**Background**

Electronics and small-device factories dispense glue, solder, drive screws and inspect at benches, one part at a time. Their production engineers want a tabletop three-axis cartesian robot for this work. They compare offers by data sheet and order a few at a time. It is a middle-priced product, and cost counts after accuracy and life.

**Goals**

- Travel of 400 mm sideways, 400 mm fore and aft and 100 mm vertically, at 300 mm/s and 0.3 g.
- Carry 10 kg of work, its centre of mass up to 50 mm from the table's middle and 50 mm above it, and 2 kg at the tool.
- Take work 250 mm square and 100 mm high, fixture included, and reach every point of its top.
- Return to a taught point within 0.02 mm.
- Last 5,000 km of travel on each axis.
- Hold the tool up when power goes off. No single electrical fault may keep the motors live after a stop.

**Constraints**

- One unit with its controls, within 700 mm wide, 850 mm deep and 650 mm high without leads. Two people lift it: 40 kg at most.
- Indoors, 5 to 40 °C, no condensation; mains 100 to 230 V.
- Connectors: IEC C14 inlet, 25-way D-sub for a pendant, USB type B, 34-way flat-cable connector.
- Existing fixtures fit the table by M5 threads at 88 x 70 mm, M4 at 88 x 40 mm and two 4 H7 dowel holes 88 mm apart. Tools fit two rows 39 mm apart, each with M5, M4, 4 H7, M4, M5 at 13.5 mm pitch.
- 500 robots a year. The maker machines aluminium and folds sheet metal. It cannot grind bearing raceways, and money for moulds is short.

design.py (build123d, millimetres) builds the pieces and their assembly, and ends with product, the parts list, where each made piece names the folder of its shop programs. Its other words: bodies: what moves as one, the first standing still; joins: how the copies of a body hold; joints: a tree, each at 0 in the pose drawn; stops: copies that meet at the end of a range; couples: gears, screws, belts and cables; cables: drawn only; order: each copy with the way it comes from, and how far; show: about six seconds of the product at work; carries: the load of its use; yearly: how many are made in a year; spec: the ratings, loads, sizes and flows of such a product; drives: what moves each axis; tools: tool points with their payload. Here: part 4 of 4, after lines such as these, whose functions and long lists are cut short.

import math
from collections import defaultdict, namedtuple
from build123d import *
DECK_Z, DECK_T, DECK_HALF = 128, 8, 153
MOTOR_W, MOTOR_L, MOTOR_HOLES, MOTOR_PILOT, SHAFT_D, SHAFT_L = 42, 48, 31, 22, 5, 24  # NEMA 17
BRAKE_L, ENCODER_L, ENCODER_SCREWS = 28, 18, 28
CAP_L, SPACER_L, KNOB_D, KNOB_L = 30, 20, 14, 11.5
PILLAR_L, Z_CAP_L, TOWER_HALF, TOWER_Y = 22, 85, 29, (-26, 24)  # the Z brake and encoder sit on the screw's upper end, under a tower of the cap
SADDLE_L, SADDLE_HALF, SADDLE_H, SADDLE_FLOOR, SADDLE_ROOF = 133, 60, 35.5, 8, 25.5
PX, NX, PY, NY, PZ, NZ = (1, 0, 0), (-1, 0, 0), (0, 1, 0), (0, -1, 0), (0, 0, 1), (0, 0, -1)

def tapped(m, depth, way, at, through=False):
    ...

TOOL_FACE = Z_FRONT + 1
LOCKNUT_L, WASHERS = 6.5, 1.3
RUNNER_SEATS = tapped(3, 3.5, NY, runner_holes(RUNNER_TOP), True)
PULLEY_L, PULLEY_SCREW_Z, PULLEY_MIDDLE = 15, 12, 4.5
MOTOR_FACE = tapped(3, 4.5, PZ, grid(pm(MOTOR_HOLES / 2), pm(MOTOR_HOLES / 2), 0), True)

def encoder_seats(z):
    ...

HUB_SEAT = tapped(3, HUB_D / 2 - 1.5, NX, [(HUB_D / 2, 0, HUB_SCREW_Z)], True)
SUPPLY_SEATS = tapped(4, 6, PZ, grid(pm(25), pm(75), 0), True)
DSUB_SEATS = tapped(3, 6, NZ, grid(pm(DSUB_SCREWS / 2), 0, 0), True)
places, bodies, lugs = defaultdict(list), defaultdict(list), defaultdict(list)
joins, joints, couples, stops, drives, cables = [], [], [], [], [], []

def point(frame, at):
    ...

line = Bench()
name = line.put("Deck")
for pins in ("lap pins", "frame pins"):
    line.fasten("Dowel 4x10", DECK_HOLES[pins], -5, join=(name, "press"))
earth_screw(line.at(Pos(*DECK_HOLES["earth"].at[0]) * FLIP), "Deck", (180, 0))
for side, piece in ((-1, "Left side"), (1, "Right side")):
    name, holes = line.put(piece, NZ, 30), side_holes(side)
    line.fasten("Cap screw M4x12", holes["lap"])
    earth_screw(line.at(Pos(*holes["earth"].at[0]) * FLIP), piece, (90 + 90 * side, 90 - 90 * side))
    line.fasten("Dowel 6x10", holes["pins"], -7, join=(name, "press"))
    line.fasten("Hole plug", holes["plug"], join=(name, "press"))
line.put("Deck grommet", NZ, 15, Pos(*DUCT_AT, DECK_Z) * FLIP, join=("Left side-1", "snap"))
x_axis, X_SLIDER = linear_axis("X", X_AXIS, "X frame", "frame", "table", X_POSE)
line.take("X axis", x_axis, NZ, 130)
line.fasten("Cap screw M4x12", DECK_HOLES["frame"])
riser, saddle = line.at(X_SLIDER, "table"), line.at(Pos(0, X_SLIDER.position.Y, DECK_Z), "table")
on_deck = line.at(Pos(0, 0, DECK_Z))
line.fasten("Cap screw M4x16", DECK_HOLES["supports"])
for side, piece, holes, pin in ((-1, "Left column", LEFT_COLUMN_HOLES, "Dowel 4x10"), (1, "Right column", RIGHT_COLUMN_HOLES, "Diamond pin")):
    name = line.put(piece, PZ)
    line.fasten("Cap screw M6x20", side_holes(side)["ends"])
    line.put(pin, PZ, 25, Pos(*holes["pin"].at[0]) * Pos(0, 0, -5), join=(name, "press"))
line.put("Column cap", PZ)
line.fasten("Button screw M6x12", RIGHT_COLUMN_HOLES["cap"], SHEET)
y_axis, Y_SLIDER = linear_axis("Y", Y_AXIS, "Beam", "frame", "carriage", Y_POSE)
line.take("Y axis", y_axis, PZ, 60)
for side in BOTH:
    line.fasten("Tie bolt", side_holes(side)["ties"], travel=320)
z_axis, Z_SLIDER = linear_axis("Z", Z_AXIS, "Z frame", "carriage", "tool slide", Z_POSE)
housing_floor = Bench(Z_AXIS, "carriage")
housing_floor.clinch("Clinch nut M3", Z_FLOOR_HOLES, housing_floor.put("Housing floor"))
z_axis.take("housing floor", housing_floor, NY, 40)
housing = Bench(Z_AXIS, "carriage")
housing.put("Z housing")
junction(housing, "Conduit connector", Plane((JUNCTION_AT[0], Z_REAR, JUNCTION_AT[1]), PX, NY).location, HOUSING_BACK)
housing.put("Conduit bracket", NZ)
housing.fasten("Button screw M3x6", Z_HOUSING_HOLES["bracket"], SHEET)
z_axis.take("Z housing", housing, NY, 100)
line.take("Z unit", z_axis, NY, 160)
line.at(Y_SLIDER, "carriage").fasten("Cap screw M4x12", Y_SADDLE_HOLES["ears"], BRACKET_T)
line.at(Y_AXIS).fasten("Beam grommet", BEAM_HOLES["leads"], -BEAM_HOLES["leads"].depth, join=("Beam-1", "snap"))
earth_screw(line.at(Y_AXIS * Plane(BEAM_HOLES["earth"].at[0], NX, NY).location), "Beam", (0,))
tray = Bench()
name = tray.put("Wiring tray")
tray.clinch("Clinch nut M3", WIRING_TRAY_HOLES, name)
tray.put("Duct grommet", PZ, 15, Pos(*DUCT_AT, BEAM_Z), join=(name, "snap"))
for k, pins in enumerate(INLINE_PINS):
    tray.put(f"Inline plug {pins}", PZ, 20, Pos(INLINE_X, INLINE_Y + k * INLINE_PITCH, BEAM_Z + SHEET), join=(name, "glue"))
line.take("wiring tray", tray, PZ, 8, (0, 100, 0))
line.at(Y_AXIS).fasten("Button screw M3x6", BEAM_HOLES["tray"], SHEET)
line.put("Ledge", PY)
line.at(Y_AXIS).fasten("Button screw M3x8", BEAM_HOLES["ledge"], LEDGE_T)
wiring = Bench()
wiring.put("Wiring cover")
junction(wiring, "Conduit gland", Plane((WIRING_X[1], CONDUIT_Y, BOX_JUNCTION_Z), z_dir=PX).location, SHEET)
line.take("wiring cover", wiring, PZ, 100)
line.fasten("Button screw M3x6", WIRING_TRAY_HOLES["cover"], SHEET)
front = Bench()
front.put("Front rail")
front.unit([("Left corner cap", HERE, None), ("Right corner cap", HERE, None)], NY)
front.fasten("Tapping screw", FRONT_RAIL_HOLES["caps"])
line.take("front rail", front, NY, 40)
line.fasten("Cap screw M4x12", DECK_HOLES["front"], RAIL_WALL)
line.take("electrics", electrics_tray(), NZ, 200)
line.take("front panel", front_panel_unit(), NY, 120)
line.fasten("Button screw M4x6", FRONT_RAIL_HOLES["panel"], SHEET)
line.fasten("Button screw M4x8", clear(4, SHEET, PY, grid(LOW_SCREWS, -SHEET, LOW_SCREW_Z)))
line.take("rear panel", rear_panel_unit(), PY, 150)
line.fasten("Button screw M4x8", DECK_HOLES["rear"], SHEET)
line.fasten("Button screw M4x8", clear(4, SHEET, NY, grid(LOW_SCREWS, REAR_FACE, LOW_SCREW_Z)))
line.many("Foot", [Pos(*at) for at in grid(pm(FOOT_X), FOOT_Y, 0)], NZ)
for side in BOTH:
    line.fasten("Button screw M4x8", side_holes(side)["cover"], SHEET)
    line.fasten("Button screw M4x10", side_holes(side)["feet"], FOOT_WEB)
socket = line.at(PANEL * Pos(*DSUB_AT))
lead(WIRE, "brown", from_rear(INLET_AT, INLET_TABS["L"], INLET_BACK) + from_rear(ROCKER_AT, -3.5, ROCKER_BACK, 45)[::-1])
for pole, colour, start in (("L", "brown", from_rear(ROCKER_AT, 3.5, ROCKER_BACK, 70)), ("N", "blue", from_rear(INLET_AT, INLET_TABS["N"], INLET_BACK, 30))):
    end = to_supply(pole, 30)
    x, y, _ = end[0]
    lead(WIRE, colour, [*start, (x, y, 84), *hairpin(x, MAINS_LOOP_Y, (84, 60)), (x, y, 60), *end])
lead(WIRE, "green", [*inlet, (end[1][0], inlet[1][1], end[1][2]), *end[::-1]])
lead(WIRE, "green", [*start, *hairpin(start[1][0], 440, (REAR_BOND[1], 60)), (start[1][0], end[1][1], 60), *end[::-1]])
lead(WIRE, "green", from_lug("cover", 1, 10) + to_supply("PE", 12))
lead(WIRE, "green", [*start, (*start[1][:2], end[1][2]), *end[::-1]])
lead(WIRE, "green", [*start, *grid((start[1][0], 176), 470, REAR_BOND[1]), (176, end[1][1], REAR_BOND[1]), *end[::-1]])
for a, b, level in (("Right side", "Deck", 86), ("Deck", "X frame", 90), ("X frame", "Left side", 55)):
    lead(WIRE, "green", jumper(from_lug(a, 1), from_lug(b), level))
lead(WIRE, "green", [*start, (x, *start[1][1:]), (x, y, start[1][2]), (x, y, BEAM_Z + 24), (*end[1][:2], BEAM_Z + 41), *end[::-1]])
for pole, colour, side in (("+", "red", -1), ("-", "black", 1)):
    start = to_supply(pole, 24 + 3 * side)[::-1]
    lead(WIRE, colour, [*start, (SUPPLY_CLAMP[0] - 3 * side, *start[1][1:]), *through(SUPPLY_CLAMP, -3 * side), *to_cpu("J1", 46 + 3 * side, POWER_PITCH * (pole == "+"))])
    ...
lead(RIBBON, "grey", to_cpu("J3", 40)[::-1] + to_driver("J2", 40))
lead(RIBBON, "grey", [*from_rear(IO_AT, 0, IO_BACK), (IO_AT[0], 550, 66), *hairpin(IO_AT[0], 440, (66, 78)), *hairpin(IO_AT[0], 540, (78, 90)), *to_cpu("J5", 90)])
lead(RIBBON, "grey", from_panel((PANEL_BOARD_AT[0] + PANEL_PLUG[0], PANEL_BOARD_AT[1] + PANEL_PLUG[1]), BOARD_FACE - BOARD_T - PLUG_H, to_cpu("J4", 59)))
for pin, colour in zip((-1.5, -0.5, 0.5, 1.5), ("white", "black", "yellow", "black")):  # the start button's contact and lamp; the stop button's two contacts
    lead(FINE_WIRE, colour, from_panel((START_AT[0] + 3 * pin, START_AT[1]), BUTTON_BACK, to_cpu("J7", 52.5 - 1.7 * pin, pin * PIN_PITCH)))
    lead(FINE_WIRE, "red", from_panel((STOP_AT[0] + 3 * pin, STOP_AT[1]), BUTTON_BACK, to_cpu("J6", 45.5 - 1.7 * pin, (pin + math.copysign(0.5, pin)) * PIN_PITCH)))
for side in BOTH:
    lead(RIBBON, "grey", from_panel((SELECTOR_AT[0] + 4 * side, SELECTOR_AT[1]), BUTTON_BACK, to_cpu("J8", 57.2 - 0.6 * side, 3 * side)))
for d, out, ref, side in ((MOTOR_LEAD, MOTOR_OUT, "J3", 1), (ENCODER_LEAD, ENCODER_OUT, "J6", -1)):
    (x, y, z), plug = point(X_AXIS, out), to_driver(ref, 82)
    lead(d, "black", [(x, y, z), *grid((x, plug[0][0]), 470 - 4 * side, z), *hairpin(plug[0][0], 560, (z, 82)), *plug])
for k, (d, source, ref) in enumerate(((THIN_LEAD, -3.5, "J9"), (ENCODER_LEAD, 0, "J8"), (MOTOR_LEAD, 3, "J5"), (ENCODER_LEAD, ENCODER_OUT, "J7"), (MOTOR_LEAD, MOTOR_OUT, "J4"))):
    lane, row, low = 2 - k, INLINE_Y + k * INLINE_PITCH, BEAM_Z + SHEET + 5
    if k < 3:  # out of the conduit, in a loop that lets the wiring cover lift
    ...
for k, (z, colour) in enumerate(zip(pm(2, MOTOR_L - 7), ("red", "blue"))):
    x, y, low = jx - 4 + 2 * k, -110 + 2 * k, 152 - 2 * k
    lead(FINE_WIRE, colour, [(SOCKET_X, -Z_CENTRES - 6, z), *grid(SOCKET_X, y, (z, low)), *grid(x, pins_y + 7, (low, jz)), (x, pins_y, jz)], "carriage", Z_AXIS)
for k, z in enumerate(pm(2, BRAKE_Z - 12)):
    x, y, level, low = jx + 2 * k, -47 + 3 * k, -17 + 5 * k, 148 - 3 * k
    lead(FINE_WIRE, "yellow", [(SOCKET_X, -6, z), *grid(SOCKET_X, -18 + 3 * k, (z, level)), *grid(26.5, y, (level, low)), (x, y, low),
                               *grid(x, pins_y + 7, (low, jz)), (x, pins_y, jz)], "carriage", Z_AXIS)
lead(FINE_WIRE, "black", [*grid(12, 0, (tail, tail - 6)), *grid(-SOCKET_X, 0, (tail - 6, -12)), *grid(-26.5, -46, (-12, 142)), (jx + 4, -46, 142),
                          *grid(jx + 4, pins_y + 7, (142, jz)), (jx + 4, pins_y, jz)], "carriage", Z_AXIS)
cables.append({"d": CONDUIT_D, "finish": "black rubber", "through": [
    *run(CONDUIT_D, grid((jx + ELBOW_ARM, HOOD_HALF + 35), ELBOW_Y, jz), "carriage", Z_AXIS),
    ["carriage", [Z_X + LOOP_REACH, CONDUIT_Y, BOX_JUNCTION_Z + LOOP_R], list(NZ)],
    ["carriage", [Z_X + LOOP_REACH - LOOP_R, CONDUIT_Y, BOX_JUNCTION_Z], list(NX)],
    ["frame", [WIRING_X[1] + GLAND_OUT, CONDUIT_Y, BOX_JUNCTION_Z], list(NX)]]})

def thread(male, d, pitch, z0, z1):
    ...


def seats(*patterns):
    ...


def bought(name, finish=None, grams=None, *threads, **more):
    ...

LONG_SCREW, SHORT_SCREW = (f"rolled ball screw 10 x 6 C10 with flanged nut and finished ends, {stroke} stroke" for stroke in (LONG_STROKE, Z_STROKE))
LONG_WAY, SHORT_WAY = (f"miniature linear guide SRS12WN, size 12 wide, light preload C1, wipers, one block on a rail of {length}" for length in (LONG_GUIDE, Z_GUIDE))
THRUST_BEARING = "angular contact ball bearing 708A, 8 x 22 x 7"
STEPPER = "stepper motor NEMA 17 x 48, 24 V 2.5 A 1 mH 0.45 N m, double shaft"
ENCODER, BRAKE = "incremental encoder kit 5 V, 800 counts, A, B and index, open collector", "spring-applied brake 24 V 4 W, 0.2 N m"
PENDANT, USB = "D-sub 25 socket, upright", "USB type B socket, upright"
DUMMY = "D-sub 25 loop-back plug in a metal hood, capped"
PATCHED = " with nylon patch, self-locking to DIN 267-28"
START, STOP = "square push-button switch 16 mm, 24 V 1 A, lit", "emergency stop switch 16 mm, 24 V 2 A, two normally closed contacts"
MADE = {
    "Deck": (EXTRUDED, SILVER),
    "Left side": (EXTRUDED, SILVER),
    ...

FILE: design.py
BOUGHT = {
    "Cap screw M3x20": bought("ISO4762 M3x20"),
    "Cap screw M3x25": bought("ISO4762 M3x25"),
    "Cap screw M3x30": bought("ISO4762 M3x30"),
    "Cap screw M4x10": bought("ISO4762 M4x10" + PATCHED),
    "Cap screw M4x12": bought("ISO4762 M4x12"),
    "Cap screw M4x16": bought("ISO4762 M4x16"),
    "Cap screw M4x40": bought("ISO4762 M4x40"),
    "Cap screw M5x16": bought("ISO4762 M5x16"),
    "Cap screw M6x20": bought("ISO4762 M6x20"),
    "Tie bolt": bought("extra-long socket head bolt M6, 200 long, thread 24, class 12.9", "blackened steel", 45, thread(True, 6, 1, -176, -200)),
    "Button screw M3x6": bought("ISO7380 M3x6" + PATCHED, "stainless steel"),
    "Button screw M3x8": bought("ISO7380 M3x8", "stainless steel"),
    "Button screw M4x6": bought("ISO7380 M4x6" + PATCHED, "stainless steel"),
    "Button screw M4x8": bought("ISO7380 M4x8" + PATCHED, "stainless steel"),
    "Button screw M4x10": bought("ISO7380 M4x10" + PATCHED, "stainless steel"),
    "Button screw M4x25": bought("ISO7380 M4x25", "stainless steel"),
    "Button screw M6x12": bought("ISO7380 M6x12" + PATCHED, "stainless steel"),
    "Sunk screw M3x8": bought("ISO10642 M3x8"),
    "Sunk screw M4x12": bought("ISO10642 M4x12"),
    "Motor screw": bought("cap screw M3 x 8 with captive spring and plain washers", "zinc steel", 1, thread(True, 3, 0.5, 0, WASHERS - 8)),
    "Tapping screw": bought("TAPPING 3.5x13"),
    "Set screw M3x4": bought("ISO4026 M3x4"),
    "Dowel 4x10": bought("ISO2338 4x10"),
    "Dowel 6x10": bought("ISO2338 6x10"),
    "Diamond pin": bought("diamond locating pin 4 m6 x 10, press-in, hardened", "steel", 1),
    "Stud M3x8": bought("STUD M3x8"),
    "Earth stud": bought("STUD M4x12"),
    "Standoff M3x8": bought("STANDOFF M3x8"),
    "Standoff M3x12": bought("STANDOFF M3x12"),
    "Clinch nut M3": bought("CLINCH M3"),
    "Clinch nut M4": bought("CLINCH M4"),
    "Nut M3": bought("ISO4032 M3"),
    "Nut M4": bought("ISO4032 M4"),
    "Toothed washer": bought("toothed lock washer DIN 6797 A 4.3", "zinc steel", 0.1, material="spring steel"),
    "Nylon nut M4": bought("ISO10511 M4"),
    "Locknut": bought("locknut RN8, M8 x 1, with set screw and brass pad", "blackened steel", 7, thread(False, 8, 1, 0, LOCKNUT_L)),
    "Shim": bought("shim washer DIN 988 16 x 22 x 0.3", "steel", 0.4),
    "Spacer M3x20": bought("hexagon spacer M3 x 20, male and female", "brass", 4, thread(True, 3, 0.5, 0, -5), thread(False, 3, 0.5, SPACER_L, SPACER_L - 7)),
    "Pillar M3x22": bought("hexagon pillar M3 x 22, tapped through", "brass", 4, thread(False, 3, 0.5, 0, PILLAR_L)),
    "Jack screw": bought("D-sub jack screw M3", "nickel", 1, thread(True, 3, 0.5, 0, -6), thread(False, 3, 0.5, 4.5, 1)),
    "Circlip": bought("circlip DIN 471 8 x 0.8", "blackened steel", 0.2, material="spring steel", flexible=True),
    "Foot": bought("screw-on rubber foot 24 x 8 with steel washer", "black rubber", 5, material="rubber"),
    "Hole plug": bought("blanking plug for a 9 mm hole", "black rubber", 0.2, material="rubber NBR"),
    "Duct grommet": bought("oval grommet 38 x 16", "black rubber", 2, material="rubber"),
    "Deck grommet": bought("oval grommet 38 x 16 for an 8 mm wall", "black rubber", 3, material="rubber"),
    "Beam grommet": bought("grommet 22 / 18 for a 4 mm wall", "black rubber", 2, material="rubber"),
    "Cable clamp": bought("self-adhesive flat cable clamp, 32 wide inside", "white plastic", 2, material="PA6"),
    "Damper": bought("urethane ring damper 21 x 11.5 x 13, 90 Shore A", "black rubber", 3, material="TPU"),
    "Ball screw": bought(LONG_SCREW, "steel", 310, thread(True, 8, 1, -2, -9)),
    "Ball nut": bought(LONG_SCREW, "steel", 65),
    "Z ball screw": bought(SHORT_SCREW, "steel", 161, thread(True, 8, 1, -2, -9)),
    "Z ball nut": bought(SHORT_SCREW, "steel", 65),
    "Guide rail": bought(LONG_WAY, "steel", 714),
    "Guide block": bought(LONG_WAY, "steel", 91, *seats(RUNNER_SEATS)),
    "Z guide rail": bought(SHORT_WAY, "steel", 274),
    "Z guide block": bought(SHORT_WAY, "steel", 91, *seats(RUNNER_SEATS)),
    "Thrust bearing outer": bought(THRUST_BEARING, "steel", 8),
    "Thrust bearing inner": bought(THRUST_BEARING, "steel", 4),
    "Idle bearing outer": bought("BEARING 608"),
    "Idle bearing inner": bought("BEARING 608"),
    "Screw pulley": bought("timing pulley S3M, 20 teeth, bore 6, without flanges", "aluminium", 8, *seats(tapped(3, 4, NX, [(7, 0, PULLEY_SCREW_Z)]))),
    "Motor pulley": bought("timing pulley S3M, 20 teeth, bore 5, flanged", "aluminium", 8, *seats(tapped(3, 4.5, NX, [(7, 0, PULLEY_SCREW_Z)]))),
    "Belt": bought("timing belt S3M 168 x 6", "black rubber", 2, material="rubber CR"),
    "Z belt": bought("timing belt S3M 222 x 6", "black rubber", 3, material="rubber CR"),
    "Motor": bought(STEPPER, "black paint", 350, *seats(MOTOR_FACE, encoder_seats(MOTOR_L))),

    "Motor shaft": bought(STEPPER, "steel", 13),
    "Encoder": bought(ENCODER, "black plastic", 22),
    "Encoder disc": bought(ENCODER, "aluminium", 3, *seats(HUB_SEAT)),
    "Brake": bought(BRAKE, "zinc steel", 200, *seats(encoder_seats(BRAKE_L))),
    "Brake disc": bought(BRAKE, "blackened steel", 15, *seats(HUB_SEAT)),
    "Power supply": bought("enclosed power supply 100-230 V AC to 24 V 200 W", "aluminium", 660, *seats(SUPPLY_SEATS)),
    "Mains inlet": bought("mains inlet IEC C14 250 V with 4 A fuse and line filter", "black plastic", 60),
    "Power switch": bought("snap-in rocker switch 250 V 6 A", "black plastic", 5, material="PA6 V0"),
    "Fan": bought("fan 60 x 15, 24 V 1.5 W", "black plastic", 35, material="PBT-GF30"),
    "IO socket": bought("34-pin panel connector for flat cable", "black plastic", 12),
    "Earth lug": bought("ring terminal M4", "tin", 1, material="copper"),
    "Conduit connector": bought("12-pin round connector M16, 3 A, keyed panel socket with angled plug", "black plastic", 55, thread(True, 16, 1, 0, -7)),
    "Conduit gland": bought("conduit gland M16 x 1 for an 11 mm conduit", "black plastic", 8, thread(True, 16, 1, 0, -8), material="PA6"),
    **{f"Inline plug {pins}": bought(f"Micro-Fit 3.0 plug and receptacle, {pins}-pin, 5 A, in a self-adhesive clip", "black plastic", 3) for pins in (2, 4, 6)},
    "Dummy plug": bought(DUMMY, "nickel", 45),
    "Dummy plug cap": bought(DUMMY, "#8fc3ee plastic", 2),
    "Lock ring": bought("knurled ring nut M16 x 1", "black plastic", 1, thread(False, 16, 1, 0, 4)),
    "Display": bought("four-digit LED display LTC-4627JR", "black plastic", 5),
    "Toggle switch": bought("miniature changeover toggle switch 28 V 1 A", "nickel", 2),
    "Pendant socket": bought(PENDANT, "nickel", 8, *seats(DSUB_SEATS)),
    "Pendant socket insert": bought(PENDANT, "black plastic", 5),
    "USB socket": bought(USB, "nickel", 2),
    "USB socket insert": bought(USB, "black plastic", 1),
    "Start switch": bought(START, "black plastic", 9, thread(True, 16, 1, 1, -10)),
    "Start key": bought(START, "#7fd08a plastic", 1),
    "Stop switch": bought(STOP, "#f0a01e plastic", 18, thread(True, 16, 1, 1, -10)),
    "Stop mushroom": bought(STOP, "#b81c1c plastic", 7),
    "Program selector": bought("two-digit BCD push-wheel switch 28 V 0.1 A, snap-in", "black plastic", 10, material="PA6"),
    "Power plug": bought("JST VH header and plug, 2-pin, 10 A", "white plastic", 2),
    "Supply plug": bought("JST VH header and plug, 3-pin, 10 A", "white plastic", 3),
    "Plug 2": bought("JST XH header and plug, 2-pin, 3 A", "white plastic", 1),
    "Plug 4": bought("JST XH header and plug, 4-pin, 3 A", "white plastic", 1),
    "Plug 5": bought("JST XH header and plug, 5-pin, 3 A", "white plastic", 1),
    "Plug 6": bought("JST XH header and plug, 6-pin, 3 A", "white plastic", 1),
    "Ribbon plug 10": bought("box header and flat cable plug, 10-pin", "black plastic", 2),
    "Ribbon plug 20": bought("box header and flat cable plug, 20-pin", "black plastic", 4),
    "Ribbon plug 30": bought("box header and flat cable plug, 30-pin", "black plastic", 5),
    "Ribbon plug 34": bought("box header and flat cable plug, 34-pin", "black plastic", 6),
}

product = {
    "name": "Gate-type three-axis tabletop robot",
    "yearly": 500,
    "pieces": {name: {"folder": name.lower().replace(" ", "_"), "material": material, "finish": finish} for name, (material, finish) in MADE.items()} | BOUGHT,
    "bodies": dict(bodies),
    "joins": joins,
    "joints": joints,
    "couples": couples,
    "stops": stops,
    "drives": drives,
    "tools": [{"on": "Tool block-1", "at": point(Z_SLIDER, (0, TOOL_FACE, 0)), "payload_kg": 2},
              {"on": "Work saddle-1", "at": [0, X_SLIDER.position.Y, DECK_Z + SADDLE_H], "payload_kg": 10}],
    # Mains 100-230 V, 4 A: inlet with fuse and filter, rocker switch in the live core, supply.
    # Earth: from the inlet to a stud of its own in the rear panel. From a second stud there, wires go to the bottom cover, supply and front panel,
    # and to right side, deck, X frame, left side and beam. The columns' milled ends and their seats are masked, and bolt up metal to metal.
    # 24 V, 8.3 A from the supply: two wires to the three-way processor J1. There F2 feeds the uncut rail: fan (J9), stop loops, and regulators for 5 V, 1 A and 3.3 V, 0.3 A.
    # Motor 24 V, 6 A peak: through F1 and the force-guided relays K1 and K2 in series to processor J2, two wires to driver J1.
    # There it passes a soft start and blocking diodes; a 31 V shunt clamp takes the braking energy.
    # Stop button: two contacts, four wires to processor J6. Each lies in series with one of the pendant's stop contacts and one relay's coil, in every mode.
    # The relays hold themselves, and close again only on a pulse after the start button, if both were seen open and the motor rail dead.
    # The pendant has a fused 24 V, 0.35 A. Its enabling switch lies in K1's loop, and is all that the mode toggle bridges for automatic running.
    # Without a pendant the dummy plug closes these loops; a guard's switch may take the place of its links.
    # X, Y and Z motors, 2.5 A a phase: one DRV8452 microstepping driver each, its current set by the processor; four-core leads from driver J3, J4 and J5.
    # X, Y and Z encoders, 5 V, with index: screened leads to driver J6, J7 and J8, buffered, and by the 30-way flat cable to processor J3.
    # Z brake, 24 V 0.17 A: two-core lead from driver J9. A stop, a driver's fault or a Z encoder that leaves the motor's steps applies it; the release toggle lifts it from the uncut rail.
    # The Y and Z leads part at plugs under the wiring cover, and the three Z leads share the conduit up to its connector.
    # Start button: processor J7. Selector: J8. Panel board (display, toggles, pendant, USB): J4.
    # Rear I/O socket: J5, isolated and fused, on the user's 24 V; the outputs are short-circuit proof, 0.1 A each and 0.4 A for eight.
    "cables": cables,
    "order": line.steps,  # service loops let each panel and the bottom cover be plugged where its move starts
    "show": [{"move": {"Z": -90}, "seconds": 0.5},
             {"move": {"X": -220, "Y": -190}, "seconds": 1.1},
             {"move": {"Z": -5}, "seconds": 0.5},
             {"move": {"Y": 170}, "seconds": 1.5},
             {"move": {"X": 130}, "seconds": 1.4},
             {"move": {"Z": -90}, "seconds": 0.5},
             {"move": {"X": 0, "Y": 0}, "seconds": 0.8},
             {"move": {"Z": 0}, "seconds": 0.5}],
    "carries": [{"on": ["Work saddle-1"], "newtons": 98}, {"on": ["Tool block-1"], "newtons": 20}],
    "spec": {"grams": 35000, "volts": 230, "watts": 200},
}
